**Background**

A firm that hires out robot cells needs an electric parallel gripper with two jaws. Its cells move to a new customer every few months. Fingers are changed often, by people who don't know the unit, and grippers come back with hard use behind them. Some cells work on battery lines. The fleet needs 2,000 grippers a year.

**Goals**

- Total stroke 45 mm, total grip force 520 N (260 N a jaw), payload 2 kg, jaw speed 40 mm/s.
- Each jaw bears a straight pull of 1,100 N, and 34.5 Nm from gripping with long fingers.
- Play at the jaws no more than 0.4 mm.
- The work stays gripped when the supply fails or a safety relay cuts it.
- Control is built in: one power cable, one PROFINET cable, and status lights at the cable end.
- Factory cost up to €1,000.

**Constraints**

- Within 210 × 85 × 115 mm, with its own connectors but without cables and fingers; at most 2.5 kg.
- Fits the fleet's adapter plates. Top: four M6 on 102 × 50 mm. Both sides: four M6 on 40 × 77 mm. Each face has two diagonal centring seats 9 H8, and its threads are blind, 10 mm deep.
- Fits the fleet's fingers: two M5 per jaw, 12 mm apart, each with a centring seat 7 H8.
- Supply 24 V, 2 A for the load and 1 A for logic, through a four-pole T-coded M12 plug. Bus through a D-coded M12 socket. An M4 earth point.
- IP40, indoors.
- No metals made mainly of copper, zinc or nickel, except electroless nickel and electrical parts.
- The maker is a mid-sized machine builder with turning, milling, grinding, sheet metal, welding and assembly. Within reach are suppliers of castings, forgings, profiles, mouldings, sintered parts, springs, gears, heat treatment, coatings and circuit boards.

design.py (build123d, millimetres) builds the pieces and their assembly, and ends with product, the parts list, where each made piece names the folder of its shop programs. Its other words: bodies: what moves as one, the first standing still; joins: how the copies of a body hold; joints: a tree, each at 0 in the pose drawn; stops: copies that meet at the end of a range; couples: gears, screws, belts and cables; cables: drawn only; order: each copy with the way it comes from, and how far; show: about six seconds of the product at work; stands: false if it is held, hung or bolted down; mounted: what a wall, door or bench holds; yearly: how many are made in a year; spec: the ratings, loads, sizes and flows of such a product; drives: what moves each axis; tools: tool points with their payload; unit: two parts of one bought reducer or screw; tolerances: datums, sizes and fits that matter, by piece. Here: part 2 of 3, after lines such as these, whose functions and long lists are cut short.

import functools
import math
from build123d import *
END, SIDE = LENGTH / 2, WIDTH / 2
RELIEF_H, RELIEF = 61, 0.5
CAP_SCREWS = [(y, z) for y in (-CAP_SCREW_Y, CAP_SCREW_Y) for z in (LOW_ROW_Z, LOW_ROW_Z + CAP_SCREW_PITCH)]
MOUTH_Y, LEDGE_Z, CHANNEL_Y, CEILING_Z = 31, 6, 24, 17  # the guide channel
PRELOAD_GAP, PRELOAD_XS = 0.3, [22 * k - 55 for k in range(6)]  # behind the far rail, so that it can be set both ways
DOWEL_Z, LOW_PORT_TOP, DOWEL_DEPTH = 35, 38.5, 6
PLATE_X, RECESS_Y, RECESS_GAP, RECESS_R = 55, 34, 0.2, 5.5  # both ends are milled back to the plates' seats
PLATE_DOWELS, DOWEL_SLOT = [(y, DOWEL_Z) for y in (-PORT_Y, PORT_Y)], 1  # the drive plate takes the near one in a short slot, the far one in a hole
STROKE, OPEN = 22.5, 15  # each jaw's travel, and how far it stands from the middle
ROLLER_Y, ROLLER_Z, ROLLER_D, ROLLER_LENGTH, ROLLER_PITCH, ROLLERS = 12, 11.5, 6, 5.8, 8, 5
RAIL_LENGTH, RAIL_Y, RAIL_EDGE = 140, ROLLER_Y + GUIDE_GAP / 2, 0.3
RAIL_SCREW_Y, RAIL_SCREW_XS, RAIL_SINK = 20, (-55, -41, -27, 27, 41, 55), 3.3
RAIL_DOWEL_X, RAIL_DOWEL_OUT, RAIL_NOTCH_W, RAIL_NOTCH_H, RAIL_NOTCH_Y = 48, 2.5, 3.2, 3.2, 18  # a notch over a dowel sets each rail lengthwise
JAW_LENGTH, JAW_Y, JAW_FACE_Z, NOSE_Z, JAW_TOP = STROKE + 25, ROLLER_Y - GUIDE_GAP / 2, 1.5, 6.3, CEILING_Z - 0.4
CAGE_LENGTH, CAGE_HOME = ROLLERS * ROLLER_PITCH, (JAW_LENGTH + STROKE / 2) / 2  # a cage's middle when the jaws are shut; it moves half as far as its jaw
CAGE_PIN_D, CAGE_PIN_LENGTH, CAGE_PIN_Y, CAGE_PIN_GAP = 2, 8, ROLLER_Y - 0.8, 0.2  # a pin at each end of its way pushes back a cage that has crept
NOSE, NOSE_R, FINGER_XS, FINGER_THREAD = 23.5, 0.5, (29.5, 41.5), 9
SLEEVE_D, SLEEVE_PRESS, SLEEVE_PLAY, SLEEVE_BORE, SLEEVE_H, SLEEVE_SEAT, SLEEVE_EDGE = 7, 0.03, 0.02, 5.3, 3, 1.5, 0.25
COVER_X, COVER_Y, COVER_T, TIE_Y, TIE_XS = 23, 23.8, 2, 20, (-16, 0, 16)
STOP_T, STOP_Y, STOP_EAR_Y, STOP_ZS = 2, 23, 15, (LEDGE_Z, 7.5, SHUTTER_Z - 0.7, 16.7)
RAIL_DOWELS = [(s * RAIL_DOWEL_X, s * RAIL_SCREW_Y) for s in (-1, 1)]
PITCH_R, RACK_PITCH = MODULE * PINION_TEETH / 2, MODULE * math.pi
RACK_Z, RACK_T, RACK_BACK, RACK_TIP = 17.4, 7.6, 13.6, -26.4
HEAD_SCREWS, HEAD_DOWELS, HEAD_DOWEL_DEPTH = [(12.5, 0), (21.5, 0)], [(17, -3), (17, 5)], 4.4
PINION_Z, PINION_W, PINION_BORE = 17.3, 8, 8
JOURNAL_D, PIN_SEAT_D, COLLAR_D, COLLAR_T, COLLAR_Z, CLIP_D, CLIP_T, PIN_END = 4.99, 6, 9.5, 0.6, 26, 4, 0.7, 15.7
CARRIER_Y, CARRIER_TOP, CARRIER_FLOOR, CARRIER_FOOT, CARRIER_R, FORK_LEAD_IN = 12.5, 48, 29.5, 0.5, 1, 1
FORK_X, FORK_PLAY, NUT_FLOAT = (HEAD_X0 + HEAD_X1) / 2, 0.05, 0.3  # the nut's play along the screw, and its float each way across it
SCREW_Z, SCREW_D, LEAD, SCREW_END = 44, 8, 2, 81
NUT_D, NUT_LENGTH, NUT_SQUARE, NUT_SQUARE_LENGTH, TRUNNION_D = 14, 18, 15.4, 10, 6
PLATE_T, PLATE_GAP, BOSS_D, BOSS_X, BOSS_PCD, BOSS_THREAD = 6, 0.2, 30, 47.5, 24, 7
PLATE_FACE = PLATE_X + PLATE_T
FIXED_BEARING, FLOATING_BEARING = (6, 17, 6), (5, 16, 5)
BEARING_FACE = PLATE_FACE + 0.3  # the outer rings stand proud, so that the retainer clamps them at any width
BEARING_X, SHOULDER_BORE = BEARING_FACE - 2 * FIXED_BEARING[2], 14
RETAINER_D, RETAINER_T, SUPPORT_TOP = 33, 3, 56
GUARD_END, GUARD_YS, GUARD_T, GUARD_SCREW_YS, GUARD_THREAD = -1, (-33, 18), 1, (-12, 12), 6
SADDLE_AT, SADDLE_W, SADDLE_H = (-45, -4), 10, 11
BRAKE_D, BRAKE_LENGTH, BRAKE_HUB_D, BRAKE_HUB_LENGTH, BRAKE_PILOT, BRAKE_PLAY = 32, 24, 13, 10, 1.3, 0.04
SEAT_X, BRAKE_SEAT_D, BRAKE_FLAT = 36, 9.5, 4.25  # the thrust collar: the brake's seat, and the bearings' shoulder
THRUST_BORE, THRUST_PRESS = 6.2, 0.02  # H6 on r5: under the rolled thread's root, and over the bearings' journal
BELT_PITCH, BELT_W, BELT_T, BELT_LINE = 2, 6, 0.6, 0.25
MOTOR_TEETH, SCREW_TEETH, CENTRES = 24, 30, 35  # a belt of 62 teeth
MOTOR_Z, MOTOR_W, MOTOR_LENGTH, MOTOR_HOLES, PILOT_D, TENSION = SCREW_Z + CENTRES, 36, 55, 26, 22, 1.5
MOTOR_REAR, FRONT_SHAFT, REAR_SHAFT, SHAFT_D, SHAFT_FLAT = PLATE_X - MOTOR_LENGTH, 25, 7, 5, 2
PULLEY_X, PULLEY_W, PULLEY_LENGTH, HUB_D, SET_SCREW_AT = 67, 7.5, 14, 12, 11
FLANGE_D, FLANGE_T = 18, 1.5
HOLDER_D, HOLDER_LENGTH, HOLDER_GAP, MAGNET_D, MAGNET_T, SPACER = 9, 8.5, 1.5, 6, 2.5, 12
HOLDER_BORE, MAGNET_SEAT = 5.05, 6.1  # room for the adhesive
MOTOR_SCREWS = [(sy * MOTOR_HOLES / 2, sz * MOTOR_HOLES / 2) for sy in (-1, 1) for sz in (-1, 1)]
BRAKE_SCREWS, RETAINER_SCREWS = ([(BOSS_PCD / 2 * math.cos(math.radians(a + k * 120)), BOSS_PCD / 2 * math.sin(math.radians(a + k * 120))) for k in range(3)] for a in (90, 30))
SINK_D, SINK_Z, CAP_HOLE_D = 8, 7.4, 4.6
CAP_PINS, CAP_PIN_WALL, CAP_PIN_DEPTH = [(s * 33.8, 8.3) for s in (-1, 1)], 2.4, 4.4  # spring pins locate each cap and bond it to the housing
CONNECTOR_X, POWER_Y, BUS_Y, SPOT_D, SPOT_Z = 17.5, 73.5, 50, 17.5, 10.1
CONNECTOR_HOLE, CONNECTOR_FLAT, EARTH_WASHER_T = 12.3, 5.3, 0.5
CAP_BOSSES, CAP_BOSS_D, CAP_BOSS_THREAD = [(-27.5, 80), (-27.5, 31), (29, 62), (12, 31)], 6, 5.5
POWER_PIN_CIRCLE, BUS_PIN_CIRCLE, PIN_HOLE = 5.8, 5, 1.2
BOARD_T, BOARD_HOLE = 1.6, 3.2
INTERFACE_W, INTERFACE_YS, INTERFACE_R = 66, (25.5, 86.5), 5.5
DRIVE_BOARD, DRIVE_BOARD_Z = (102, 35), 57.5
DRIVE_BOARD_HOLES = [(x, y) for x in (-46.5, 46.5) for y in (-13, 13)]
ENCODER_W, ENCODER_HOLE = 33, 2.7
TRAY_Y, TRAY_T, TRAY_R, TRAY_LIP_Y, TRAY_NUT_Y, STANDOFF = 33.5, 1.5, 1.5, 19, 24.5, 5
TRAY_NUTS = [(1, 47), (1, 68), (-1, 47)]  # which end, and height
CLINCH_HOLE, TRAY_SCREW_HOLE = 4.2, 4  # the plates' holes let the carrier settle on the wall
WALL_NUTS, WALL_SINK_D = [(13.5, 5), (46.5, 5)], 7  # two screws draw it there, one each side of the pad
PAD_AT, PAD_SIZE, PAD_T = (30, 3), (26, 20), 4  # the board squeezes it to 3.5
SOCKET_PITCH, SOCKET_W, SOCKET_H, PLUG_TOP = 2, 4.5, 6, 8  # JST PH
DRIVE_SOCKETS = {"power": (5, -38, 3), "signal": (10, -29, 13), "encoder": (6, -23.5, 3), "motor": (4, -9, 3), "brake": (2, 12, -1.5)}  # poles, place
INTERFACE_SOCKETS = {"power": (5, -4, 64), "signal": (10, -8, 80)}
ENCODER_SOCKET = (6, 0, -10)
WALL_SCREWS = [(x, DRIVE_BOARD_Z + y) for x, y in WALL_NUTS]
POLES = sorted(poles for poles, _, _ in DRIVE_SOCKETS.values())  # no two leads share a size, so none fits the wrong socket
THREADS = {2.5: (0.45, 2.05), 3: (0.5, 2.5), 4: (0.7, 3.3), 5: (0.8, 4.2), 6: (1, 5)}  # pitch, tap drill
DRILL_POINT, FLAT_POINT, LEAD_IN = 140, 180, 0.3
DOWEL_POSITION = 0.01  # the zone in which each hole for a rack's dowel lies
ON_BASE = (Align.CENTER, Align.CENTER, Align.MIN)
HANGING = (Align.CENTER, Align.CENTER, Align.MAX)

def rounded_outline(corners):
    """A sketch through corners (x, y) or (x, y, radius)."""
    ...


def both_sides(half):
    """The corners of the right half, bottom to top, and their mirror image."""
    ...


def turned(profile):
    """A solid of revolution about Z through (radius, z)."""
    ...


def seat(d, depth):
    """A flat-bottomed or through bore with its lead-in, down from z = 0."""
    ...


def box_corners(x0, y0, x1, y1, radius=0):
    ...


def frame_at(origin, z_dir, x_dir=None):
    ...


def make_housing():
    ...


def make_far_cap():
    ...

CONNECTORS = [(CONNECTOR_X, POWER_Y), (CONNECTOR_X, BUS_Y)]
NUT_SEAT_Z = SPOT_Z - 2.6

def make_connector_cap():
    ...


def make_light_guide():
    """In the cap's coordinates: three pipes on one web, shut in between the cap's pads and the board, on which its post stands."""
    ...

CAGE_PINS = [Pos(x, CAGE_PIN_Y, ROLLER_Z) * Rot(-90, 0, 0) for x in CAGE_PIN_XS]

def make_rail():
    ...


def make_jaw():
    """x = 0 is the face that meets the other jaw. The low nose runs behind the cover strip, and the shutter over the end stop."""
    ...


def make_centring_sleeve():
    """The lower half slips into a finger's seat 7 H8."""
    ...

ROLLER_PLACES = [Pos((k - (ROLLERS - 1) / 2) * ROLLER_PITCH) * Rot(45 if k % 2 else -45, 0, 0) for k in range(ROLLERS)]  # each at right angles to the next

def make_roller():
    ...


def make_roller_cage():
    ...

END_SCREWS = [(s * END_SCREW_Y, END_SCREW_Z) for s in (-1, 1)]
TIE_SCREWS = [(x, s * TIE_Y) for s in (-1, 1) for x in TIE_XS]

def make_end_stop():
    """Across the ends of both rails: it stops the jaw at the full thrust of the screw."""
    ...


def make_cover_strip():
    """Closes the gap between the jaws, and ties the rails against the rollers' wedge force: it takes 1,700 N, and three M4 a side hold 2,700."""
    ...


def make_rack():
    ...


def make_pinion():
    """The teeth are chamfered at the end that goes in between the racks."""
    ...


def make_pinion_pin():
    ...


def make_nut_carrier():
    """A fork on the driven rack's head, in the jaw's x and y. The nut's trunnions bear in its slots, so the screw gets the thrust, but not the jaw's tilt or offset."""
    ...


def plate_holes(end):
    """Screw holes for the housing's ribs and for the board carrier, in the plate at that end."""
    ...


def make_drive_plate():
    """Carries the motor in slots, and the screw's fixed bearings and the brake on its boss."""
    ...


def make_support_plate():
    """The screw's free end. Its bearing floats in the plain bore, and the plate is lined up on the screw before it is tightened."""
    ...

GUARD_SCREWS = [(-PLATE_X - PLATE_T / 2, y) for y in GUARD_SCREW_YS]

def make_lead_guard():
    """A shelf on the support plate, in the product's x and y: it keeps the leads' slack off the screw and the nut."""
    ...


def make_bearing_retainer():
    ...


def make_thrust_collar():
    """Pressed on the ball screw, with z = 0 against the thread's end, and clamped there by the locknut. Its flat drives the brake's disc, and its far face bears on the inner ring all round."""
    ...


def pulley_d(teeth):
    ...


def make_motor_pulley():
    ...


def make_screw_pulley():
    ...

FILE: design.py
def pulley_flange_profile():
    """z = 0 lies against the teeth; the rim leads the belt in."""
    bore = HUB_D / 2 - 0.025
    return [(bore, 0), (FLANGE_D / 2 - 1.5, 0), (FLANGE_D / 2, 0.4), (FLANGE_D / 2, FLANGE_T), (bore, FLANGE_T)]


def make_pulley_flange():
    with BuildPart() as flange:
        add(turned(pulley_flange_profile()))
    return flange.part


def make_belt():
    """z = 0 is one edge, and the origin the screw's axis. It lies on the tips of both pulleys, without its teeth"""
    def loop(out):
        a, b = pulley_d(SCREW_TEETH) / 2 + out, pulley_d(MOTOR_TEETH) / 2 + out
        lean = (a - b) / CENTRES
        wide = math.sqrt(1 - lean**2)
        with BuildSketch() as sketch:
            with BuildLine():
                ThreePointArc((-a * wide, a * lean), (0, -a), (a * wide, a * lean))
                ThreePointArc((-b * wide, CENTRES + b * lean), (0, CENTRES + b), (b * wide, CENTRES + b * lean))
                for s in (-1, 1):
                    Line((s * a * wide, a * lean), (s * b * wide, CENTRES + b * lean))
            make_face()
        return sketch.sketch

    with BuildPart() as belt:
        extrude(loop(BELT_T) - loop(0), BELT_W, dir=(0, 0, 1))
    return belt.part


def make_magnet_holder():
    """Bonded on the motor's rear shaft; z = 0 faces the motor."""
    with BuildPart() as holder:
        Cylinder(HOLDER_D / 2, HOLDER_LENGTH, align=ON_BASE)
        chamfer(holder.faces().sort_by(Axis.Z)[-1].edges(), LEAD_IN)
        Hole(HOLDER_BORE / 2)
        with Locations((0, 0, HOLDER_LENGTH)):
            add(seat(MAGNET_SEAT, MAGNET_T), mode=Mode.SUBTRACT)
    return holder.part


# ---------------------------------------------------------------- boards and their carrier

def pin_places(x, y, circle, way=1):
    """Pins 1 to 4 of an M12 connector as seen from outside: anticlockwise on a plug (1), and mirrored on a socket (-1)."""
    return [(x + way * circle / 2 * math.cos(a), y + circle / 2 * math.sin(a)) for a in (math.radians(45 + 90 * k) for k in range(4))]


def bare_board(corners, holes, d):
    with BuildPart() as board:
        extrude(rounded_outline(corners), BOARD_T)
        with Locations(*holes):
            Hole(d / 2)
    return board.part


INTERFACE_OUTLINE = box_corners(-INTERFACE_W / 2, INTERFACE_YS[0], INTERFACE_W / 2, INTERFACE_YS[1], INTERFACE_R)
DRIVE_OUTLINE = box_corners(-DRIVE_BOARD[0] / 2, -DRIVE_BOARD[1] / 2, DRIVE_BOARD[0] / 2, DRIVE_BOARD[1] / 2, 2)
ENCODER_OUTLINE = box_corners(-ENCODER_W / 2, -ENCODER_W / 2, ENCODER_W / 2, ENCODER_W / 2, 3)


def make_interface_board():
    """Drawn in the connector cap's X and Y, with its parts toward the cap."""
    with BuildPart() as board:
        add(bare_board(INTERFACE_OUTLINE, CAP_BOSSES, BOARD_HOLE))
        with Locations(*pin_places(*CONNECTORS[0], POWER_PIN_CIRCLE), *pin_places(*CONNECTORS[1], BUS_PIN_CIRCLE)):
            Hole(PIN_HOLE / 2)
    return board.part


def make_drive_board():
    return bare_board(DRIVE_OUTLINE, DRIVE_BOARD_HOLES, BOARD_HOLE)


def make_encoder_board():
    return bare_board(ENCODER_OUTLINE, MOTOR_SCREWS, ENCODER_HOLE)


def make_board_carrier():
    """A shallow channel between the two plates, in the drive board's X and Y; z = 0 is its back, which gives the bridges' heat to the housing's wall."""
    lip, height = TRAY_Y - TRAY_LIP_Y, DRIVE_BOARD[1]
    with BuildPart() as carrier:
        inner = PLATE_X - TRAY_T
        section = both_sides([(PLATE_X, 0, TRAY_R + TRAY_T), (PLATE_X, lip), (inner, lip), (inner, TRAY_T, TRAY_R)])
        extrude(Plane.XZ * rounded_outline(section), height / 2, both=True)
        with Locations(*DRIVE_BOARD_HOLES, *WALL_NUTS):
            Cylinder(CLINCH_HOLE / 2, TRAY_T, align=ON_BASE, mode=Mode.SUBTRACT)
        with Locations(*[Pos(end * PLATE_X, z - DRIVE_BOARD_Z, TRAY_Y - TRAY_NUT_Y) * Rot(0, 90, 0) for end, z in TRAY_NUTS]):
            Cylinder(CLINCH_HOLE / 2, 2 * TRAY_T, mode=Mode.SUBTRACT)
    return carrier.part


def make_thermal_pad():
    with BuildPart() as pad:
        Box(*PAD_SIZE, PAD_T, align=ON_BASE)
    return pad.part


# ---------------------------------------------------------------- bought units

def make_motor():
    """Hybrid stepper, NEMA 14 face at z = 0 with the body behind it."""
    with BuildPart() as motor:
        for start, length, corner in ((0, 9, 2.5), (9, MOTOR_LENGTH - 20, 4.5), (MOTOR_LENGTH - 11, 11, 2.5)):
            with BuildSketch(Plane.XY.offset(-start)) as section:
                Rectangle(MOTOR_W, MOTOR_W)
                chamfer(section.vertices(), corner)
            extrude(amount=-length)
        Cylinder(PILOT_D / 2, 2, align=ON_BASE)
        Hole(SHAFT_D / 2 + 0.05)
        with Locations((0, 0, -10)):
            Cylinder(10.2, MOTOR_LENGTH - 22, align=HANGING, mode=Mode.SUBTRACT)
        with Locations(*MOTOR_SCREWS):
            Cylinder(1.5, 5, align=HANGING, mode=Mode.SUBTRACT)
        with Locations(*[(x, y, -MOTOR_LENGTH) for x, y in MOTOR_SCREWS]):
            Cylinder(1.25, 5, align=ON_BASE, mode=Mode.SUBTRACT)
    return motor.part


def shaft_flat(at, z0, z1):
    """What is milled away for a flat on +X."""
    return Pos(at + 2, 0, (z0 + z1) / 2) * Box(4, 10, z1 - z0, mode=Mode.PRIVATE)


def make_motor_rotor():
    r, front, rear = SHAFT_D / 2, FRONT_SHAFT, -MOTOR_LENGTH - REAR_SHAFT
    flat = shaft_flat(SHAFT_FLAT, front - 12, front)
    with BuildPart() as rotor:
        add(turned([(0, rear), (r - LEAD_IN, rear), (r, rear + LEAD_IN), (r, 12.1 - MOTOR_LENGTH), (10, 12.1 - MOTOR_LENGTH), (10, -10.1), (r, -10.1), (r, front - LEAD_IN), (r - LEAD_IN, front), (0, front)]))
        add(flat, mode=Mode.SUBTRACT)
    return rotor.part


def make_ball_screw():
    """Rolled 8 x 2, ordered with these ends, all under the thread's root; z is the product's x. The thrust collar's seat has a taper to lead it on."""
    r, press, journal, tail = SCREW_D / 2, (THRUST_BORE + THRUST_PRESS) / 2, FIXED_BEARING[0] / 2, -PLATE_X - 0.5
    end = tail - FLOATING_BEARING[2] - 0.5
    flat = shaft_flat(SHAFT_FLAT, PULLEY_X + 5, SCREW_END)
    with BuildPart() as screw:
        add(turned([(0, end), (2.5 - LEAD_IN, end), (2.5, end + LEAD_IN), (2.5, tail), (r - 0.3, tail), (r, tail + 0.3), (r, SEAT_X), (press, SEAT_X), (press, BEARING_X - 1.5),
                    (journal, BEARING_X - 0.5), (journal, PULLEY_X), (SHAFT_D / 2, PULLEY_X), (SHAFT_D / 2, SCREW_END - LEAD_IN), (SHAFT_D / 2 - LEAD_IN, SCREW_END), (0, SCREW_END)]))
        add(flat, mode=Mode.SUBTRACT)
    return screw.part


def make_ball_nut():
    """Size 0802, trunnion type, about its middle. The flats beside the trunnions keep it from turning in the fork."""
    with BuildPart() as nut:
        Cylinder(TRUNNION_D / 2, 2 * CARRIER_Y, rotation=(0, 90, 0))
        chamfer(nut.edges().filter_by(GeomType.CIRCLE), LEAD_IN)
        with BuildSketch() as square:
            Rectangle(NUT_SQUARE, NUT_SQUARE)
            chamfer(square.vertices(), 1.5)
        extrude(amount=NUT_SQUARE_LENGTH / 2, both=True)
        Cylinder(NUT_D / 2, NUT_LENGTH)
        Hole(SCREW_D / 2 + 0.03)
    return nut.part


def make_brake():
    """Spring-applied; z = 0 bears on the drive plate's boss, in whose bore its pilot sits."""
    hub, pilot, mouth = BRAKE_HUB_D / 2 + 0.2, SHOULDER_BORE / 2 - 0.05, BRAKE_SEAT_D / 2 + 0.5
    with BuildPart() as brake:
        add(turned([(mouth, BRAKE_PILOT), (pilot - LEAD_IN, BRAKE_PILOT), (pilot, BRAKE_PILOT - LEAD_IN), (pilot, 0), (BRAKE_D / 2, 0), (BRAKE_D / 2, -2), (BRAKE_D / 2 - 1, -2), (BRAKE_D / 2 - 1, -6),
                    (BRAKE_D / 2, -6), (BRAKE_D / 2, 0.5 - BRAKE_LENGTH), (BRAKE_D / 2 - 0.5, -BRAKE_LENGTH), (hub, -BRAKE_LENGTH), (hub, -4.1), (9.7, -4.1), (9.7, -1.9), (hub, -1.9), (hub, -0.5), (mouth, -0.5)]))
        with Locations(*BRAKE_SCREWS):
            Hole(2.7 / 2)
    return brake.part


def make_brake_disc():
    """Its bore has one flat, and a lead-in at the end where the screw enters."""
    front = -1 - BRAKE_HUB_LENGTH
    with BuildPart() as disc:
        with Locations((0, 0, front)):
            Cylinder(BRAKE_HUB_D / 2, BRAKE_HUB_LENGTH, align=ON_BASE)
        with Locations((0, 0, -2)):
            Cylinder(9.5, 2, align=HANGING)
        with BuildSketch():
            Circle((BRAKE_SEAT_D + BRAKE_PLAY) / 2)
            with Locations((BRAKE_FLAT + BRAKE_PLAY / 2, 0)):
                Rectangle(4, 10, align=(Align.MIN, Align.CENTER), mode=Mode.SUBTRACT)
        extrude(amount=-BRAKE_LENGTH, mode=Mode.SUBTRACT)
        with Locations((0, 0, front)):
            Cone(BRAKE_SEAT_D / 2 + 0.6, BRAKE_FLAT - 0.1, 1.2, align=ON_BASE, mode=Mode.SUBTRACT)
    return disc.part


def bearing_rings(bore, outside, width, inner_d):
    r, shield = inner_d / 2, outside / 2 - 1.4
    inner = turned([(bore / 2, 0), (r, 0), (r, width), (bore / 2, width)])
    outer = turned([(r + 0.05, 0.3), (shield, 0.3), (shield, 0), (outside / 2, 0), (outside / 2, width), (shield, width), (shield, width - 0.3), (r + 0.05, width - 0.3)])
    return inner, outer


def make_needle_cage():
    """K 5x8x8: a cage with nine needles."""
    with BuildPart() as cage:
        add(turned([(2.75, 0), (3.75, 0), (3.75, PINION_W - 0.2), (2.75, PINION_W - 0.2)]))
        with Locations((0, 0, 1)):
            with PolarLocations(3.25, 9):
                Cylinder(0.745, PINION_W - 2.2, align=ON_BASE)
    return cage.part


def hexagon(across_flats, corners_d, z0, z1):
    """With its corners up and down, turned off to that diameter and chamfered in front."""
    with BuildPart() as part:
        with BuildSketch(Plane.XY.offset(z0)):
            RegularPolygon(across_flats / 2, 6, major_radius=False, rotation=30)
        extrude(amount=z1 - z0)
        add(turned([(0, z0), (corners_d / 2, z0), (corners_d / 2, z1 - 0.4), (across_flats / 2, z1), (0, z1)]), mode=Mode.INTERSECT)
    return part.part


SEAL_T, SHELL_TAIL = 0.6, 3.5  # the seal as squeezed, from 0.8


def connector_shank():
    """The M12 x 1 thread with one flat that passes through the cap; z is the cap's."""
    with BuildPart() as shank:
        with BuildSketch(Plane.XY.offset(SHELL_TAIL)):
            Circle(6)
            with Locations((CONNECTOR_FLAT - 0.1, 0)):
                Rectangle(2, 12, align=(Align.MIN, Align.CENTER), mode=Mode.SUBTRACT)
        extrude(amount=SPOT_Z + SEAL_T - SHELL_TAIL)
    return shank.part


def make_power_plug_shell():
    """M12 x 1 male, EN 61076-2-111."""
    collar, nose, tip = 12.4, 19.6, 21.8
    crests = [p for k in range(7) for p in ((5.45, collar + k + 0.1), (6, collar + k + 0.5), (6, collar + k + 0.62), (5.45, collar + k + 1))]
    with BuildPart() as shell:
        add(connector_shank())
        add(hexagon(14.6, 16.2, SPOT_Z + SEAL_T, collar))
        add(turned([(0, collar), (5.45, collar), *crests, (5.2, nose), (5.2, tip - 0.3), (4.9, tip), (0, tip)]))
        Hole(4.2)
    return shell.part


def make_bus_socket_shell():
    """M12 x 1 female, EN 61076-2-101."""
    collar, mouth = 11.6, 18.5
    crests = [p for k in range(5) for p in ((6, mouth - k - 0.1), (5.5, mouth - k - 0.55), (6, mouth - k - 1))]
    with BuildPart() as shell:
        add(connector_shank())
        add(hexagon(14.8, 16.6, SPOT_Z + SEAL_T, collar))
        add(turned([(4.2, collar), (7.1, collar), (6.7, collar + 0.5), (6.7, mouth), (6, mouth), *crests, (6, collar + 1), (4.2, collar + 1)]))
        Hole(4.2)
    return shell.part


def make_power_plug_insert():
    """T-coded: the floor of the plug, with the thin wall round it."""
    with BuildPart() as insert:
        add(turned([(0, 0), (4.2, 0), (4.2, 21.5), (3.9, 21.5), (3.9, 12.5), (0, 12.5)]))
        with Locations(*pin_places(0, 0, POWER_PIN_CIRCLE)):
            Hole(0.5)
    return insert.part


def make_power_plug_contacts():
    """Four pins and the coding key between them. The pins are insulated from each other, but drawn as one"""
    with BuildPart() as contacts:
        with Locations(*[(x, y, -3) for x, y in pin_places(0, 0, POWER_PIN_CIRCLE)]):
            Cylinder(0.5, 22, align=ON_BASE)
        with Locations((0, 0, 12.5)):
            Cylinder(3.6, 0.3, align=ON_BASE)
            Box(1.9, 1.9, 8, rotation=(0, 0, 45), align=ON_BASE)
            with Locations((1.9, 0)):
                Box(2.6, 0.5, 8, align=ON_BASE)
    return contacts.part


def make_bus_socket_insert():
    """Four contacts between the arms of a cross, a keyway, and the tails that are soldered to the board."""
    tip = 22.3
    with BuildPart() as insert:
        add(turned([(0, 0), (4.2, 0), (4.2, 12.6), (4.1, 12.6), (4.1, tip - 0.2), (3.9, tip), (0, tip)]))
        with Locations(*pin_places(0, 0, BUS_PIN_CIRCLE)):
            Cylinder(0.5, 3, align=HANGING)
        with BuildSketch(Plane.XY.offset(tip)):
            Rectangle(6.6, 1.1)
            Rectangle(1.1, 6.6)
            with Locations(*pin_places(0, 0, BUS_PIN_CIRCLE)):
                Circle(0.55)
            with PolarLocations(4.1, 1, start_angle=72):
                Rectangle(1.4, 0.9)
        extrude(amount=-8, mode=Mode.SUBTRACT)
    return insert.part


def make_connector_seal():
    with BuildPart() as seal:
        Cylinder(7.8, SEAL_T, align=ON_BASE)
        Hole(6)
    return seal.part


def make_earth_washer():
    """Its teeth bond a connector's shell, and so the cable's screen, to the cap; drawn flat."""
    with BuildPart() as washer:
        add(ring(12.2, 16.5, EARTH_WASHER_T))
        with PolarLocations(6.1, 10):
            Box(2, 1.4, EARTH_WASHER_T, align=ON_BASE, mode=Mode.SUBTRACT)
    return washer.part


def make_lead_clip():
    """A wire saddle; the links run through it along X."""
    with BuildPart() as clip:
        Box(SADDLE_W, SADDLE_W + 2, 1.2, align=ON_BASE)
        with BuildSketch(Plane.YZ):
            add(rounded_outline(box_corners(-SADDLE_W / 2, 0, SADDLE_W / 2, SADDLE_H, 1.5)))
            add(rounded_outline(box_corners(1 - SADDLE_W / 2, 1.2, SADDLE_W / 2 - 1, SADDLE_H - 1, 0.5)), mode=Mode.SUBTRACT)
        extrude(amount=1.5, both=True)
    return clip.part


def nut(size, across_flats, height):
    with BuildPart() as part:
        add(hexagon(across_flats, 1.16 * across_flats, 0, height))
        Hole(size / 2)
    return part.part


def socket_length(poles):
    return (poles + 1) * SOCKET_PITCH


def board_socket(poles):
    """JST PH header, with the slot that keys its plug."""
    with BuildPart() as socket:
        Box(socket_length(poles), SOCKET_W, SOCKET_H, align=ON_BASE)
        with Locations((0, 0, 1.5)):
            Box(socket_length(poles) - 1, SOCKET_W - 1, SOCKET_H, align=ON_BASE, mode=Mode.SUBTRACT)
            with Locations((0, SOCKET_W / 2)):
                Box(1.6, 2, SOCKET_H, align=ON_BASE, mode=Mode.SUBTRACT)
    return socket.part


def lead_plug(poles):
    with BuildPart() as plug:
        with Locations((0, 0, 1.5)):
            Box(socket_length(poles) - 0.96, SOCKET_W - 0.96, PLUG_TOP - 1.5, align=ON_BASE)
            with Locations((0, SOCKET_W / 2 - 0.5)):
                Box(1.4, 1, PLUG_TOP - 1.5, align=ON_BASE)
        with Locations((0, 0, PLUG_TOP)):
            Box(socket_length(poles), SOCKET_W, 1, align=HANGING)
    return plug.part


# ---------------------------------------------------------------- standard parts

def shank(size, length):
    tip = 0.12 * size
    return [(0, -length), (size / 2 - tip, -length), (size / 2, tip - length), (size / 2, 0)]


def with_hex_socket(body, across_flats, top, depth):
    with BuildPart() as part:
        add(body)
        with BuildSketch(Plane.XY.offset(top)):
            RegularPolygon(across_flats / 2, 6, major_radius=False)
        extrude(amount=-depth, mode=Mode.SUBTRACT)
    return part.part


def cap_screw(size, length):
    """ISO 4762."""
    head, key = {2.5: (4.5, 2), 3: (5.5, 2.5), 4: (7, 3)}[size]
    return with_hex_socket(turned([*shank(size, length), (head / 2, 0), (head / 2, 0.9 * size), (head / 2 - 0.1 * size, size), (0, size)]), key, size, 0.55 * size)


def button_screw(size, length):
    """ISO 7380."""
    head, key = {3: (5.7, 2), 4: (7.6, 2.5)}[size]
    high = 0.55 * size
    return with_hex_socket(turned([*shank(size, length), (head / 2, 0), (head / 2, 0.15 * high), (0.45 * head, 0.4 * high), (0.22 * head, high), (0, high)]), key, high, 0.6 * high)


def sunk_screw(size, length):
    """ISO 10642."""
    head, high = 1.12 * size, 0.62 * size
    return with_hex_socket(turned([*shank(size, length)[:-1], (size / 2, -high), (head, 0), (0, 0)]), 2, 0, 0.44 * size)


def set_screw(size, length):
    """ISO 4026."""
    return with_hex_socket(turned([*shank(size, length), (0, 0)]), size / 2, 0, min(0.4 * length, size))


def six_lobe_screw(size, length, head, high):
    """Low cheese head with a six-lobe socket."""
    lobes = [((0.5 if k % 2 == 0 else 0.33) * size * math.cos(k * math.pi / 6 + 0.2), (0.5 if k % 2 == 0 else 0.33) * size * math.sin(k * math.pi / 6 + 0.2), (0.07 if k % 2 == 0 else 0.15) * size) for k in range(12)]
    with BuildPart() as screw:
        add(turned([*shank(size, length), (head / 2, 0), (head / 2, high, 0.4), (0, high)]))
        extrude(Plane.XY.offset(high) * rounded_outline([(1.08 * x, 1.08 * y, r) for x, y, r in lobes]), -0.6 * high, mode=Mode.SUBTRACT)
    return screw.part


def ring(bore, outside, height):
    return turned([(bore / 2, 0), (outside / 2, 0), (outside / 2, height), (bore / 2, height)])


def dowel(length):
    """ISO 2338, 3 mm."""
    return turned([(0, 0), (1.2, 0), (1.5, 0.3), (1.5, length - 0.3), (1.2, length), (0, length)])


def make_spring_pin():
    """ISO 8752, as it sits in its hole."""
    r = CAGE_PIN_D / 2 + 0.02
    with BuildPart() as pin:
        add(turned([(r - 0.4, 0), (r, 0), (r, CAGE_PIN_LENGTH - 0.4), (r - 0.15, CAGE_PIN_LENGTH), (r - 0.4, CAGE_PIN_LENGTH)]))
        Box(0.2, 2 * r, CAGE_PIN_LENGTH, align=(Align.CENTER, Align.MIN, Align.MIN), mode=Mode.SUBTRACT)
    return pin.part


def make_clip():
    """DIN 6799 4, open toward +X."""
    with BuildPart() as clip:
        add(ring(CLIP_D, 9, CLIP_T))
        extrude(rounded_outline([(0, -1.67), (1.5, -1.67), (5, -2.2), (5, 2.2), (1.5, 1.67), (0, 1.67)]), CLIP_T, mode=Mode.SUBTRACT)
    return clip.part


def make_clinch_nut():
    return turned([(1.5, -0.9), (CLINCH_HOLE / 2, -0.9), (CLINCH_HOLE / 2, 0), (3.15, 0), (3.15, 1.5), (1.5, 1.5)])


def make_magnet():
    return turned([(0, 0), (MAGNET_D / 2 - 0.15, 0), (MAGNET_D / 2, 0.2), (MAGNET_D / 2, MAGNET_T - 0.2), (MAGNET_D / 2 - 0.15, MAGNET_T), (0, MAGNET_T)])


def make_spacer():
    """Hexagon spacer M2.5, stud below z = 0 and thread in its top."""
    with BuildPart() as spacer:
        with BuildSketch():
            RegularPolygon(2.25, 6, major_radius=False)
        extrude(amount=SPACER)
        Cylinder(1.25, 4, align=HANGING)
        with Locations((0, 0, SPACER)):
            Cylinder(1.25, 6, align=HANGING, mode=Mode.SUBTRACT)
    return spacer.part


# ---------------------------------------------------------------- places

def lengthwise(x, z=0, way=1):
    """On the middle plane, with Z along the body and Y up."""
    return frame_at((x, 0, z), (way, 0, 0), (0, way, 0))


FLIP = Rot(180, 0, 0)
NEAR, FAR = lengthwise(-END, way=-1), lengthwise(END)
DRIVEN, SECOND = Pos(-OPEN) * Rot(0, 0, 180), Pos(OPEN)
CAGE_X = CAGE_HOME + OPEN / 2
CAGES = [(x, y, ROLLER_Z) for x in (-CAGE_X, CAGE_X) for y in (-ROLLER_Y, ROLLER_Y)]
CAGE_PLACES = [Pos(x, y, z) * Rot(0, 0, 180 * (y < 0)) for x, y, z in CAGES]  # the two cages of a jaw mirror each other, so that they share a moment
DRIVE_PLATE, SUPPORT_PLATE = lengthwise(PLATE_X), lengthwise(-PLATE_X, way=-1)
TRAY = frame_at((0, TRAY_Y, DRIVE_BOARD_Z), (0, -1, 0), (1, 0, 0))
ENCODER = lengthwise(MOTOR_REAR - SPACER - BOARD_T, MOTOR_Z)
SOCKETS = {
    **{f"drive {name}": (poles, TRAY * Pos(x, y, STANDOFF + BOARD_T)) for name, (poles, x, y) in DRIVE_SOCKETS.items()},
    **{f"interface {name}": (poles, NEAR * Pos(x, y, -BOARD_T) * FLIP) for name, (poles, x, y) in INTERFACE_SOCKETS.items()},
    "encoder": (ENCODER_SOCKET[0], ENCODER * Pos(ENCODER_SOCKET[1:]) * FLIP),
}


def sockets_of(poles):
    return [place for n, place in SOCKETS.values() if n == poles]


if __name__ == "__main__":
    jaw, rack, rail, sleeve, cage, stop = make_jaw(), make_rack(), make_rail(), make_centring_sleeve(), make_roller_cage(), make_end_stop()
    roller, cage_pin, flange, seal, spacer, clinch = make_roller(), make_spring_pin(), make_pulley_flange(), make_connector_seal(), make_spacer(), make_clinch_nut()
    fixed_inner, fixed_outer = bearing_rings(*FIXED_BEARING, 9.6)
    floating_inner, floating_outer = bearing_rings(*FLOATING_BEARING, 8.5)
    cap_bolt, stop_screw = six_lobe_screw(4, 16, 7, 3.1), six_lobe_screw(3, 6, 5.5, 2)

    rail_screw, preload_screw, cover_screw, rack_screw, carrier_screw = cap_screw(3, 14), set_screw(4, 12), button_screw(3, 6), button_screw(4, 16), cap_screw(4, 20)
    tie_screw, plate_screw, motor_screw, brake_screw, retainer_screw = button_screw(4, 8), cap_screw(4, 14), cap_screw(3, 10), cap_screw(2.5, 30), cap_screw(2.5, 8)
    pulley_screw, board_screw, encoder_screw, wall_screw = set_screw(3, 4), button_screw(3, 6), cap_screw(2.5, 6), sunk_screw(3, 6)
    rail_dowel, earth_washer = dowel(8), make_earth_washer()
    short_dowel, long_dowel, washer, standoff, panel_nut = dowel(12), dowel(16), ring(3.2, 7, 0.5), ring(3, CLINCH_HOLE, STANDOFF), nut(12, 15, 2.8)
    socket, plug = ({poles: make(poles) for poles in POLES} for make in (board_socket, lead_plug))
    power, bus = (NEAR * Pos(p) for p in CONNECTORS)
    plates = ((DRIVE_PLATE, plate_holes(1)), (SUPPORT_PLATE, plate_holes(-1)))
    assembly = Compound(children=[
        Location() * make_housing(),  # Housing-1
        NEAR * make_connector_cap(),  # Connector cap-1
        FAR * make_far_cap(),  # Far cap-1
        *[cap * Pos(x, y, SINK_Z) * cap_bolt for cap in (NEAR, FAR) for x, y in CAP_SCREWS],  # Cap screw
        *[cap * Pos(x, y, -CAGE_PIN_LENGTH / 2) * cage_pin for cap in (NEAR, FAR) for x, y in CAP_PINS],  # Cap pin
        NEAR * make_light_guide(),  # Light guide-1
        power * make_power_plug_shell(),  # Power plug-1
        power * make_power_plug_insert(),  # Power plug insert-1
        power * make_power_plug_contacts(),  # Power plug contacts-1
        bus * make_bus_socket_shell(),  # Bus socket-1
        bus * make_bus_socket_insert(),  # Bus socket insert-1
        *[place * Pos(0, 0, SPOT_Z) * seal for place in (power, bus)],  # Connector seal
        *[place * Pos(0, 0, NUT_SEAT_Z) * FLIP * earth_washer for place in (power, bus)],  # Earth washer
        *[place * Pos(0, 0, NUT_SEAT_Z - EARTH_WASHER_T) * FLIP * panel_nut for place in (power, bus)],  # Connector nut
        NEAR * Pos(0, 0, -BOARD_T) * make_interface_board(),  # Interface board-1
        *[NEAR * Pos(x, y, -BOARD_T) * FLIP * board_screw for x, y in CAP_BOSSES],  # Board screw
        *[Rot(0, 0, turn) * rail for turn in (180, 0)],  # Rail
        *[Rot(0, 0, turn) * place * cage_pin for turn in (180, 0) for place in CAGE_PINS],  # Cage pin
        *[Pos(x, y, LEDGE_Z + RAIL_SINK) * FLIP * rail_screw for y in (-RAIL_SCREW_Y, RAIL_SCREW_Y) for x in RAIL_SCREW_XS],  # Rail screw
        *[Pos(x, y, CEILING_Z - RAIL_DOWEL_OUT) * rail_dowel for x, y in RAIL_DOWELS],  # Rail dowel
        *[frame_at((x, CHANNEL_Y + 12, ROLLER_Z), (0, 1, 0)) * preload_screw for x in PRELOAD_XS],  # Preload screw
        *[place * cage for place in CAGE_PLACES],  # Roller cage
        *[place * pocket * roller for place in CAGE_PLACES for pocket in ROLLER_PLACES],  # Roller
        *[lengthwise(s * RAIL_LENGTH / 2, way=s) * stop for s in (-1, 1)],  # End stop
        *[lengthwise(s * RAIL_LENGTH / 2, way=s) * Pos(y, z, STOP_T) * stop_screw for s in (-1, 1) for y, z in END_SCREWS],  # Stop screw
        Pos(0, 0, LEDGE_Z - COVER_T) * make_cover_strip(),  # Cover strip-1
        *[Pos(x, y, LEDGE_Z - COVER_T) * FLIP * tie_screw for x, y in TIE_SCREWS],  # Tie screw
        *[place * jaw for place in (DRIVEN, SECOND)],  # Jaw
        *[place * Pos(x, 0, JAW_FACE_Z + SLEEVE_SEAT - SLEEVE_H) * sleeve for place in (DRIVEN, SECOND) for x in FINGER_XS],  # Centring sleeve
        *[place * Pos(0, 0, RACK_Z) * rack for place in (DRIVEN, SECOND)],  # Rack
        DRIVEN * make_nut_carrier(),  # Nut carrier-1
        *[DRIVEN * Pos(x, y, RACK_Z - HEAD_DOWEL_DEPTH) * long_dowel for x, y in HEAD_DOWELS],  # Carrier dowel
        *[DRIVEN * Pos(x, y, CARRIER_FLOOR) * carrier_screw for x, y in HEAD_SCREWS],  # Carrier screw
        *[SECOND * Pos(x, y, RACK_Z - HEAD_DOWEL_DEPTH) * short_dowel for x, y in HEAD_DOWELS],  # Dowel
        *[SECOND * Pos(x, y, RACK_Z + RACK_T) * rack_screw for x, y in HEAD_SCREWS],  # Rack screw
        Pos(0, 0, COLLAR_Z) * make_pinion_pin(),  # Pinion pin-1
        Pos(0, 0, PINION_Z + 0.1) * make_needle_cage(),  # Needle cage-1
        Pos(0, 0, PINION_Z) * Rot(0, 0, 90 - math.degrees(OPEN / PITCH_R)) * make_pinion(),  # Pinion-1
        Pos(0, 0, PINION_Z - 0.075 - CLIP_T) * make_clip(),  # Pinion clip-1
        lengthwise(-OPEN - FORK_X, SCREW_Z) * make_ball_nut(),  # Ball nut-1
        lengthwise(0, SCREW_Z) * make_ball_screw(),  # Ball screw-1
        lengthwise(SEAT_X, SCREW_Z) * make_thrust_collar(),  # Thrust collar-1
        DRIVE_PLATE * make_drive_plate(),  # Drive plate-1
        SUPPORT_PLATE * make_support_plate(),  # Support plate-1
        Pos(0, 0, SUPPORT_TOP) * make_lead_guard(),  # Lead guard-1
        *[Pos(x, y, SUPPORT_TOP + GUARD_T) * cover_screw for x, y in GUARD_SCREWS],  # Cover screw
        Pos(*SADDLE_AT, SUPPORT_TOP + GUARD_T) * make_lead_clip(),  # Lead clip-1
        *[place * Pos(y, z, PLATE_T) * plate_screw for place, holes in plates for y, z in holes[0]],  # Plate screw
        *[DRIVE_PLATE * Pos(y, z, 0.5 - DOWEL_DEPTH) * short_dowel for y, z in PLATE_DOWELS],  # Dowel
        *[lengthwise(BEARING_X + k * FIXED_BEARING[2], SCREW_Z) * fixed_inner for k in (0, 1)],  # Fixed bearing inner ring
        *[lengthwise(BEARING_X + k * FIXED_BEARING[2], SCREW_Z) * fixed_outer for k in (0, 1)],  # Fixed bearing outer ring
        lengthwise(-PLATE_X - 0.5, SCREW_Z, -1) * floating_inner,  # Floating bearing inner ring-1
        lengthwise(-PLATE_X - 0.5, SCREW_Z, -1) * floating_outer,  # Floating bearing outer ring-1
        lengthwise(BEARING_FACE, SCREW_Z) * make_bearing_retainer(),  # Bearing retainer-1
        *[lengthwise(BEARING_FACE + RETAINER_T, SCREW_Z) * Pos(p) * retainer_screw for p in RETAINER_SCREWS],  # Retainer screw
        lengthwise(BEARING_FACE, SCREW_Z) * nut(6, 10, 5.2),  # Locknut-1
        lengthwise(BOSS_X, SCREW_Z) * make_brake(),  # Brake-1
        lengthwise(BOSS_X, SCREW_Z) * make_brake_disc(),  # Brake disc-1
        *[lengthwise(BOSS_X - BRAKE_LENGTH, SCREW_Z) * Pos(p) * FLIP * brake_screw for p in BRAKE_SCREWS],  # Brake screw
        lengthwise(PLATE_X, MOTOR_Z) * make_motor(),  # Motor-1
        lengthwise(PLATE_X, MOTOR_Z) * make_motor_rotor(),  # Motor rotor-1
        *[lengthwise(PLATE_FACE, MOTOR_Z) * Pos(p) * washer for p in MOTOR_SCREWS],  # Motor washer
        *[lengthwise(PLATE_FACE + 0.5, MOTOR_Z) * Pos(p) * motor_screw for p in MOTOR_SCREWS],  # Motor screw
        lengthwise(PULLEY_X, MOTOR_Z) * make_motor_pulley(),  # Motor pulley-1
        *[place * flange for place in (lengthwise(PULLEY_X, MOTOR_Z, -1), lengthwise(PULLEY_X + PULLEY_W, MOTOR_Z))],  # Pulley flange
        lengthwise(PULLEY_X, SCREW_Z) * make_screw_pulley(),  # Screw pulley-1
        *[frame_at((PULLEY_X + SET_SCREW_AT, SHAFT_FLAT + 4, z), (0, 1, 0)) * pulley_screw for z in (MOTOR_Z, SCREW_Z)],  # Pulley screw
        lengthwise(PULLEY_X + (PULLEY_W - BELT_W) / 2, SCREW_Z) * make_belt(),  # Belt-1
        lengthwise(MOTOR_REAR - HOLDER_GAP, MOTOR_Z, -1) * make_magnet_holder(),  # Magnet holder-1
        lengthwise(MOTOR_REAR - HOLDER_GAP - HOLDER_LENGTH, MOTOR_Z) * make_magnet(),  # Encoder magnet-1
        *[lengthwise(MOTOR_REAR, MOTOR_Z, -1) * Pos(p) * spacer for p in MOTOR_SCREWS],  # Encoder spacer
        ENCODER * make_encoder_board(),  # Encoder board-1
        *[ENCODER * Pos(p) * FLIP * encoder_screw for p in MOTOR_SCREWS],  # Encoder screw
        TRAY * make_board_carrier(),  # Board carrier-1
        *[TRAY * Pos(p) * standoff for p in DRIVE_BOARD_HOLES],  # Standoff
        *[frame_at((end * (PLATE_X - TRAY_T), TRAY_NUT_Y, z), (-end, 0, 0)) * clinch for end, z in TRAY_NUTS],  # Clinch nut
        *[TRAY * Pos(x, y, TRAY_T) * clinch for x, y in WALL_NUTS],  # Clinch nut
        *[frame_at((x, SIDE - RELIEF - (WALL_SINK_D - 6.72) / 2, z), (0, 1, 0)) * wall_screw for x, z in WALL_SCREWS],  # Wall screw
        *[frame_at((end * PLATE_FACE, TRAY_NUT_Y, z), (end, 0, 0)) * motor_screw for end, z in TRAY_NUTS],  # Board carrier screw
        TRAY * Pos(*PAD_AT, TRAY_T) * make_thermal_pad(),  # Thermal pad-1
        TRAY * Pos(0, 0, STANDOFF) * make_drive_board(),  # Drive board-1
        *[TRAY * Pos(x, y, STANDOFF + BOARD_T) * board_screw for x, y in DRIVE_BOARD_HOLES],  # Board screw
        *[place * socket[2] for place in sockets_of(2)],  # Socket 2 poles
        *[place * socket[4] for place in sockets_of(4)],  # Socket 4 poles
        *[place * socket[5] for place in sockets_of(5)],  # Socket 5 poles
        *[place * socket[6] for place in sockets_of(6)],  # Socket 6 poles
        *[place * socket[10] for place in sockets_of(10)],  # Socket 10 poles
        *[place * plug[2] for place in sockets_of(2)],  # Plug 2 poles
        *[place * plug[4] for place in sockets_of(4)],  # Plug 4 poles
        *[place * plug[5] for place in sockets_of(5)],  # Plug 5 poles
        *[place * plug[6] for place in sockets_of(6)],  # Plug 6 poles
        *[place * plug[10] for place in sockets_of(10)],  # Plug 10 poles
    ])


# ---------------------------------------------------------------- product

def copies(name, *numbers):
    """copies("Rail", 2) is both rails; copies("Cap screw", 5, 8) is Cap screw-5 to Cap screw-8."""
    first, last = numbers if len(numbers) == 2 else (1, *numbers)
    return [f"{name}-{k}" for k in range(first, last + 1)]


def made(folder, material, finish, **more):
    return {"folder": folder, "material": material, "finish": finish, **more}


def standard(name, finish="blackened steel"):
    return {"bought": name, "finish": finish}


def unit(name, material, finish, grams, **more):
    return {"bought": name, "material": material, "finish": finish, "grams": grams, **more}


def thread(size, start, end, male=False, pitch=None):
    return {"male": male, "d": size, "pitch": pitch or THREADS[size][0], "from": list(start), "to": list(end)}


def dowel_holes(places, **size):
    return {"features": [{"at": list(at), "position": DOWEL_POSITION, **size} for at in places]}


def socket_copy(name, kind="Socket"):
    poles = SOCKETS[name][0]
    return f"{kind} {poles} poles-{[n for n in SOCKETS if SOCKETS[n][0] == poles].index(name) + 1}"


def at_plug(name, way):
    """Where a lead meets that plug: leaving it (1) or going in (-1)."""
    plane = Plane(SOCKETS[name][1] * Pos(0, 0, PLUG_TOP))
    return ["frame", [round(v, 2) for v in plane.origin], [round(way * v) for v in plane.z_dir]]


def put(names, way=None, travel=None):
    return {"put": [names] if isinstance(names, str) else names, **({"from": way, "travel": travel} if way else {})}


def plugged(names, way, kind):
    return put([socket_copy(name, kind) for name in names], way, 12)


def rolling(k, centre):
    """Copy, joint and couple of cage k and its rollers. They roll between rail and jaw, so the cage makes half the jaw's way."""
    x, y, _ = centre
    drive, jaw, way = ("grip", "Jaw-1", Vector(-1, 0, 0)) if x < 0 else ("second jaw", "Jaw-2", Vector(1, 0, 0))
    cage, first = f"cage {k}", ROLLERS * (k - 1) + 1
    rolls = lambda name, ratio, between: {"follows": name, "drive": drive, "ratio": ratio, "between": between, "friction": True, "planet": True}
    slide = {"name": cage, "type": "slide", "on": "frame", "moves": cage, "at": centre, "axis": list(way), "range": [-OPEN / 2, (STROKE - OPEN) / 2]}
    yield f"Roller cage-{k}", slide, rolls(cage, 0.5, [f"Roller-{first}", "Rail-1" if y < 0 else "Rail-2"])
    for n, place in enumerate(ROLLER_PLACES, first):
        at = Plane(CAGE_PLACES[k - 1] * place)
        toward_jaw = at.y_dir * -math.copysign(1, y * at.y_dir.Y)
        hinge = {"name": f"roller {n}", "type": "hinge", "on": cage, "moves": f"roller {n}", "at": list(at.origin), "axis": list(toward_jaw.cross(way))}
        yield f"Roller-{n}", hinge, rolls(f"roller {n}", math.degrees(1 / ROLLER_D), [f"Roller-{n}", jaw])


def loaded_cage(k):
    return [f"Roller cage-{k}", *copies("Roller", ROLLERS * (k - 1) + 1, ROLLERS * k)]


ROLLING = [row for k, centre in enumerate(CAGES, 1) for row in rolling(k, centre)]
UP, DOWN, FORE, AFT, NEAR_SIDE, FAR_SIDE = [0, 0, 1], [0, 0, -1], [-1, 0, 0], [1, 0, 0], [0, -1, 0], [0, 1, 0]
MOTOR = "hybrid stepper servo motor 36 x 55, 24 V 1.3 A 0.183 Nm, two shaft ends"
BALL_SCREW = "rolled ball screw 8 x 2 with trunnion nut, ends machined to order"
BRAKE = "spring-applied holding brake 32 x 24, 24 V 6 W 0.4 Nm, closing in 15 ms"
POWER_PLUG, BUS_SOCKET = "M12 T-coded panel plug, 4 poles, 63 V 12 A", "M12 D-coded panel socket, 4 poles, screened"
ROLLER_CAGE = "crossed roller cage with 5 rollers of 6 mm"
FIXED = "angular contact ball bearing 706, 6 x 17 x 6"
ANODISED, CAP_PAINT = "#e4e5e5 anodised aluminium", "#3a3c3a paint"
PANEL_THREAD = [thread(12, (0, 0, SPOT_Z), (0, 0, SHELL_TAIL), True, 1)]
ON_DRIVE_BOARD, ON_INTERFACE = [n for n in SOCKETS if n.startswith("drive")], [n for n in SOCKETS if n.startswith("interface")]

product = {
    "name": "Electric parallel gripper, size 36, 45 mm stroke",
    "yearly": 2000,
    "pieces": {
        "Housing": made("housing", "aluminium 6063-T6", ANODISED),
        "Connector cap": made("connector_cap", "aluminium A380", CAP_PAINT),
        "Far cap": made("far_cap", "aluminium A380", CAP_PAINT),
        "Light guide": made("light_guide", "PC", "#6b6d6b plastic"),
        "Rail": made("rail", "bearing steel 100Cr6", "steel"),
        "Jaw": made("jaw", "case-hardening steel 16MnCr5", "steel"),
        "Centring sleeve": made("centring_sleeve", "stainless steel 303", "stainless steel"),
        "End stop": made("end_stop", "stainless steel 420", "stainless steel"),
        "Cover strip": made("cover_strip", "stainless steel 304", "stainless steel"),
        "Rack": made("rack", "alloy steel 42CrMo4", "blackened steel"),
        "Pinion": made("pinion", "case-hardening steel 16MnCr5", "steel"),
        "Pinion pin": made("pinion_pin", "bearing steel 100Cr6", "steel"),
        "Nut carrier": made("nut_carrier", "alloy steel 42CrMo4", "blackened steel"),
        "Drive plate": made("drive_plate", "aluminium 6061-T6", "aluminium"),
        "Support plate": made("support_plate", "aluminium 6061-T6", "aluminium"),
        "Lead guard": made("lead_guard", "aluminium 5052-H32", "aluminium"),
        "Bearing retainer": made("bearing_retainer", "stainless steel 304", "stainless steel"),
        "Thrust collar": made("thrust_collar", "alloy steel 42CrMo4", "blackened steel"),
        "Motor pulley": made("motor_pulley", "aluminium 6061-T6", "aluminium"),
        "Screw pulley": made("screw_pulley", "aluminium 6061-T6", "aluminium"),
        "Pulley flange": made("pulley_flange", "aluminium 6061-T6", "aluminium"),
        "Magnet holder": made("magnet_holder", "aluminium 6061-T6", "aluminium"),
        "Board carrier": made("board_carrier", "aluminium 5052-H32", "aluminium"),
        "Interface board": made("interface_board", "FR4", "green"),
        "Drive board": made("drive_board", "FR4", "green"),
        "Encoder board": made("encoder_board", "FR4", "green"),
        "Motor": unit(MOTOR, "steel", "blackened steel", 205, threads=[t for x, y in MOTOR_SCREWS for t in (thread(3, (x, y, 0), (x, y, -5)), thread(2.5, (x, y, -MOTOR_LENGTH), (x, y, 5 - MOTOR_LENGTH)))]),
        "Motor rotor": unit(MOTOR, "steel", "steel", 55),
        "Ball screw": unit(BALL_SCREW, "steel", "steel", 45, threads=[thread(6, (0, 0, PLATE_FACE - 1), (0, 0, PULLEY_X), True, 0.75)]),
        "Ball nut": unit(BALL_SCREW, "steel", "steel", 23),
        "Brake": unit(BRAKE, "steel", "blackened steel", 95),
        "Brake disc": unit(BRAKE, "steel", "steel", 8),
        "Belt": unit("toothed belt 2GT, pitch 2, 6 wide, 124 long, glass cord", "rubber", "black rubber", 1),
        "Fixed bearing inner ring": unit(FIXED, "steel", "steel", 2),
        "Fixed bearing outer ring": unit(FIXED, "steel", "steel", 4),
        "Floating bearing inner ring": standard("BEARING 625", "steel"),
        "Floating bearing outer ring": standard("BEARING 625", "steel"),
        "Needle cage": unit("needle roller cage K 5x8x8", "steel", "steel", 1),
        "Roller cage": unit(ROLLER_CAGE, "stainless steel", "stainless steel", 0.9),
        "Roller": unit(ROLLER_CAGE, "steel", "steel", 1.28),
        "Encoder magnet": standard("MAGNET 6x2.5", "nickel"),  # magnetised across its diameter
        "Thermal pad": unit("self-adhesive thermal pad 26 x 20 x 4, 3 W/mK", "silicone", "#7fa6c9 rubber", 5),
        "Power plug": unit(POWER_PLUG, "brass", "nickel", 8, threads=PANEL_THREAD),
        "Power plug insert": unit(POWER_PLUG, "PA6", "black plastic", 1),
        "Power plug contacts": unit(POWER_PLUG, "brass", "nickel", 1),
        "Bus socket": unit(BUS_SOCKET, "brass", "nickel", 7, threads=PANEL_THREAD),
        "Bus socket insert": unit(BUS_SOCKET, "PA6", "#2b2b2b plastic", 2),
        "Connector seal": unit("flat seal 12 x 15.6 x 0.8 for M12 panel connectors", "rubber NBR", "black rubber", 0.1),
        "Connector nut": unit("panel nut M12 x 1, 15 across flats", "stainless steel", "stainless steel", 2, threads=[thread(12, (0, 0, 0), (0, 0, 2.8), pitch=1)]),
        "Earth washer": unit("toothed lock washer 12.2 x 16.5 x 0.5 for M12 panel connectors", "stainless steel", "stainless steel", 0.3),
        "Lead clip": unit("self-adhesive wire saddle 10 x 12", "PA6", "white plastic", 0.3),
        **{f"Socket {n} poles": unit(f"JST PH header B{n}B-PH-K, 2 A a contact", "PA6", "white plastic", 0.06 * n) for n in POLES},
        **{f"Plug {n} poles": unit(f"JST PH plug PHR-{n}, 2 A a contact", "PA6", "white plastic", 0.06 * n) for n in POLES},
        "Encoder spacer": unit("hexagon spacer M2.5 x 12, male and female", "stainless steel", "stainless steel", 1.4, threads=[thread(2.5, (0, 0, 0), (0, 0, -4), True), thread(2.5, (0, 0, SPACER), (0, 0, SPACER - 6))]),
        "Cap screw": unit("six-lobe cheese head screw ISO 14580 M4x16", "steel", "#333333 paint", 2.2, threads=[thread(4, (0, 0, 0), (0, 0, -16), True)]),
        "Stop screw": unit("six-lobe low head screw M3x6, 10.9, electroless nickel", "steel", "nickel", 0.6, threads=[thread(3, (0, 0, 0), (0, 0, -6), True)]),
        "Rail screw": standard("ISO4762 M3x14"),
        "Preload screw": standard("ISO4026 M4x12"),
        "Cover screw": standard("ISO7380 M3x6", "stainless steel"),
        "Rack screw": standard("ISO7380 M4x16"),
        "Carrier screw": standard("ISO4762 M4x20"),
        "Tie screw": standard("ISO7380 M4x8"),  # class 10.9
        "Wall screw": standard("ISO10642 M3x6", "stainless steel"),
        "Plate screw": standard("ISO4762 M4x14"),
        "Motor screw": standard("ISO4762 M3x10"),
        "Motor washer": standard("ISO7089 M3", "stainless steel"),
        "Board carrier screw": standard("ISO4762 M3x10"),
        "Brake screw": standard("ISO4762 M2.5x30"),
        "Retainer screw": standard("ISO4762 M2.5x8"),
        "Encoder screw": standard("ISO4762 M2.5x6", "stainless steel"),
        "Board screw": standard("ISO7380 M3x6", "stainless steel"),
        "Pulley screw": standard("ISO4026 M3x4"),
        "Locknut": standard("ISO4032 M6x0.75"),
        "Dowel": standard("ISO2338 3x12", "steel"),
        "Carrier dowel": standard("ISO2338 3x16", "steel"),
        "Rail dowel": standard("ISO2338 3x8", "steel"),
        "Cage pin": unit("slotted spring pin ISO 8752 2 x 8", "spring steel", "blackened steel", 0.12),
        "Cap pin": unit("slotted spring pin ISO 8752 2 x 8, stainless", "stainless spring steel 301", "stainless steel", 0.12),
        "Pinion clip": standard("DIN6799 4"),
        "Standoff": standard("STANDOFF M3x5", "stainless steel"),  # self-clinching; its flush head is left off
        "Clinch nut": standard("CLINCH M3", "stainless steel"),
    },
    "bodies": {
        "frame": ["Housing-1"],
        "driven jaw": ["Jaw-1", "Rack-1", "Nut carrier-1", "Ball nut-1", *copies("Centring sleeve", 2), *copies("Carrier dowel", 2), *copies("Carrier screw", 2)],
        "second jaw": ["Jaw-2", "Rack-2", *copies("Centring sleeve", 3, 4), *copies("Dowel", 2), *copies("Rack screw", 2)],
        **{joint["moves"]: [copy] for copy, joint, _ in ROLLING},
        "pinion": ["Pinion-1", "Needle cage-1"],
        "screw": ["Ball screw-1", "Thrust collar-1", "Brake disc-1", "Locknut-1", "Screw pulley-1", "Pulley screw-2", "Floating bearing inner ring-1", *copies("Fixed bearing inner ring", 2)],
        "rotor": ["Motor rotor-1", "Motor pulley-1", "Pulley screw-1", "Magnet holder-1", "Encoder magnet-1", *copies("Pulley flange", 2)],
    },
    # The screws inside, the set screws and the locknut also get thread locker, which is not listed as glue
    "joins": [
        ["Pinion pin-1", "Housing-1", "press"],
        *[[pin, "Housing-1", "press"] for pin in copies("Dowel", 3, 4) + copies("Rail dowel", 2) + copies("Cap pin", 4)],
        *[[pin, "Connector cap-1", "press"] for pin in copies("Cap pin", 2)],
        *[[pin, "Far cap-1", "press"] for pin in copies("Cap pin", 3, 4)],
        *[[pin, "Jaw-1", "press"] for pin in copies("Carrier dowel", 2) + copies("Centring sleeve", 2)],
        *[[pin, "Jaw-2", "press"] for pin in copies("Dowel", 2) + copies("Centring sleeve", 3, 4)],
        *[[pin, "Rail-1", "press"] for pin in copies("Cage pin", 4)],
        *[[pin, "Rail-2", "press"] for pin in copies("Cage pin", 5, 8)],
        *[[flange, "Motor pulley-1", "press"] for flange in copies("Pulley flange", 2)],
        *[[insert, "Board carrier-1", "press"] for insert in copies("Standoff", 4) + copies("Clinch nut", 5)],
        ["Thrust collar-1", "Ball screw-1", "press"],
        ["Floating bearing inner ring-1", "Ball screw-1", "press"],  # on a journal 5 k5, drawn at 5
        ["Thermal pad-1", "Board carrier-1", "glue"],
        ["Lead clip-1", "Lead guard-1", "glue"],
        ["Magnet holder-1", "Motor rotor-1", "glue"],
        ["Encoder magnet-1", "Magnet holder-1", "glue"],
        ["Power plug contacts-1", "Interface board-1", "solder"],
        ["Bus socket insert-1", "Interface board-1", "solder"],
        *[[socket_copy(name), f"{name.split()[0].title()} board-1", "solder"] for name in SOCKETS],
        *[[socket_copy(name, "Plug"), socket_copy(name), "press"] for name in SOCKETS],  # a friction lock, pulled apart by hand
    ],
    "joints": [
        {"name": "grip", "type": "slide", "on": "frame", "moves": "driven jaw", "at": [-OPEN - JAW_LENGTH / 2, 0, ROLLER_Z], "axis": FORE, "range": [-OPEN, STROKE - OPEN]},
        {"name": "second jaw", "type": "slide", "on": "frame", "moves": "second jaw", "at": [OPEN + JAW_LENGTH / 2, 0, ROLLER_Z], "axis": AFT, "range": [-OPEN, STROKE - OPEN]},
        *[joint for _, joint, _ in ROLLING],
        {"name": "pinion", "type": "hinge", "on": "frame", "moves": "pinion", "at": [0, 0, PINION_Z + PINION_W / 2], "axis": DOWN},
        {"name": "screw", "type": "hinge", "on": "frame", "moves": "screw", "at": [PLATE_X, 0, SCREW_Z], "axis": AFT},
        {"name": "rotor", "type": "hinge", "on": "frame", "moves": "rotor", "at": [PLATE_X, 0, MOTOR_Z], "axis": AFT},
    ],
    "stops": [
        {"joint": "grip", "at": -OPEN, "between": ["Jaw-1", "Jaw-2"]},
        {"joint": "grip", "at": STROKE - OPEN, "between": ["Jaw-1", "End stop-1"]},
    ],
    "couples": [
        {"follows": "screw", "drive": "grip", "ratio": 360 / LEAD, "between": ["Ball screw-1", "Ball nut-1"], "unit": True},
        {"follows": "rotor", "drive": "screw", "between": ["Motor pulley-1", "Screw pulley-1"], "belt": "Belt-1"},
        {"follows": "pinion", "drive": "grip", "ratio": math.degrees(1 / PITCH_R), "between": ["Pinion-1", "Rack-1"]},
        {"follows": "second jaw", "drive": "pinion", "ratio": math.radians(PITCH_R), "between": ["Rack-2", "Pinion-1"]},
        *[couple for _, _, couple in ROLLING],
    ],
    # 0.183 Nm x 30/24 on a lead of 2 mm, at 0.82 over all, gives 590 N for both jaws together
    "drives": [{"joint": "grip", "by": ["Motor-1", "Motor rotor-1"], "rated": 520, "peak": 590, "speed": 40, "brake": True}],
    "tools": [{"on": "Jaw-1", "at": [-OPEN - sum(FINGER_XS) / 2, 0, JAW_FACE_Z], "payload_kg": 2}],
    # Load rail, 24 V 2 A: power plug pins 4 and 2, fuse and surge diode on the interface board, power link on two contacts each way; on the drive board the brake switch and, behind a diode, two bridges and their reserve.
    # Logic rail, 24 V 1 A: power plug pins 1 and 3, fuse and diodes, the interface board's converter, power link, the drive board's converter.
    # 3.3 V 0.6 A on each board: PROFINET module and LEDs; processor, memory, temperature sensor and, by the encoder lead, the angle sensor. The signal link joins the two by SPI.
    # Motor, 2 x 1.3 A: bridges U3 and U4, motor lead. Brake, 0.25 A: switch Q1, brake lead. Encoder: the processor's second SPI, encoder lead.
    # Stop: there is no button on the gripper; the machine's safety relay cuts the load rail. That turns Q1 off, and the brake closes against a 24 V clamp within 15 ms.
    # Meanwhile a reserve of 2,240 uF keeps the motor's grip and the logic for 30 ms or more, also when both rails fail; then the bridges are off.
    # Earth: the bus cable's screen, the socket's shell and toothed washer, the cap's bare inside, its spring pins, the housing, the M4 earth point. One board screw ties the interface board's earth to the cap.
    "cables": [
        # Each lead is a bundle of single wires. Both links are 150 long, so that the cap lies beside the housing while they are plugged in; their slack folds on the guard, and a saddle holds it there
        {"d": 2.6, "finish": "red plastic", "through": [
            at_plug("interface power", 1), ["frame", [-53, -11, 62], NEAR_SIDE], ["frame", [-40, -26, 68], AFT], ["frame", [-27, -13, 76], FAR_SIDE], ["frame", [-44, 0, 84], FORE],
            ["frame", [-56, -1, 71], DOWN], ["frame", [SADDLE_AT[0], SADDLE_AT[1] + 1.8, 60.5], AFT], ["frame", [-35, 8, 60.5], FAR_SIDE], at_plug("drive power", -1)]},
        {"d": 3, "finish": "grey plastic", "through": [
            at_plug("interface signal", 1), ["frame", [-48, 13, 81], AFT], ["frame", [-34, -1, 86], NEAR_SIDE], ["frame", [-47, -14, 90], FORE],
            ["frame", [-65, -8, 77], DOWN], ["frame", [SADDLE_AT[0], SADDLE_AT[1] - 1.8, 64.5], AFT], ["frame", [-27, 8, 72], FAR_SIDE], at_plug("drive signal", -1)]},
        # The other three are plugged in on the bench, and are too short to reach the screw
        {"d": 2.2, "finish": "blue plastic", "through": [at_plug("encoder", 1), ["frame", [-30, 6.5, 63.5], [0, 1, -0.5]], at_plug("drive encoder", -1)]},
        {"d": 2.6, "finish": "black rubber", "through": [["frame", [MOTOR_REAR, -2, MOTOR_Z - MOTOR_W / 2 + 2], FORE], ["frame", [-9, 7, 61], FAR_SIDE], at_plug("drive motor", -1)]},
        {"d": 1.6, "finish": "orange plastic", "through": [["frame", [BOSS_X - BRAKE_LENGTH, 7, SCREW_Z + 11.5], FORE], at_plug("drive brake", -1)]},
    ],
    "order": [
        put("Housing-1"),
        put(copies("Dowel", 3, 4), AFT, 30),
        put(copies("Rail dowel", 2), DOWN, 25),
        put("Pinion pin-1", DOWN, 35),
        {"group": "belt drive", "steps": [
            put("Motor pulley-1"), put("Pulley flange-1", FORE, 5), put("Pulley flange-2", AFT, 10), {"put": ["Belt-1"], "path": [[0, 0, CENTRES], [15, 0, 0]]}, put("Screw pulley-1", AFT, 10)]},
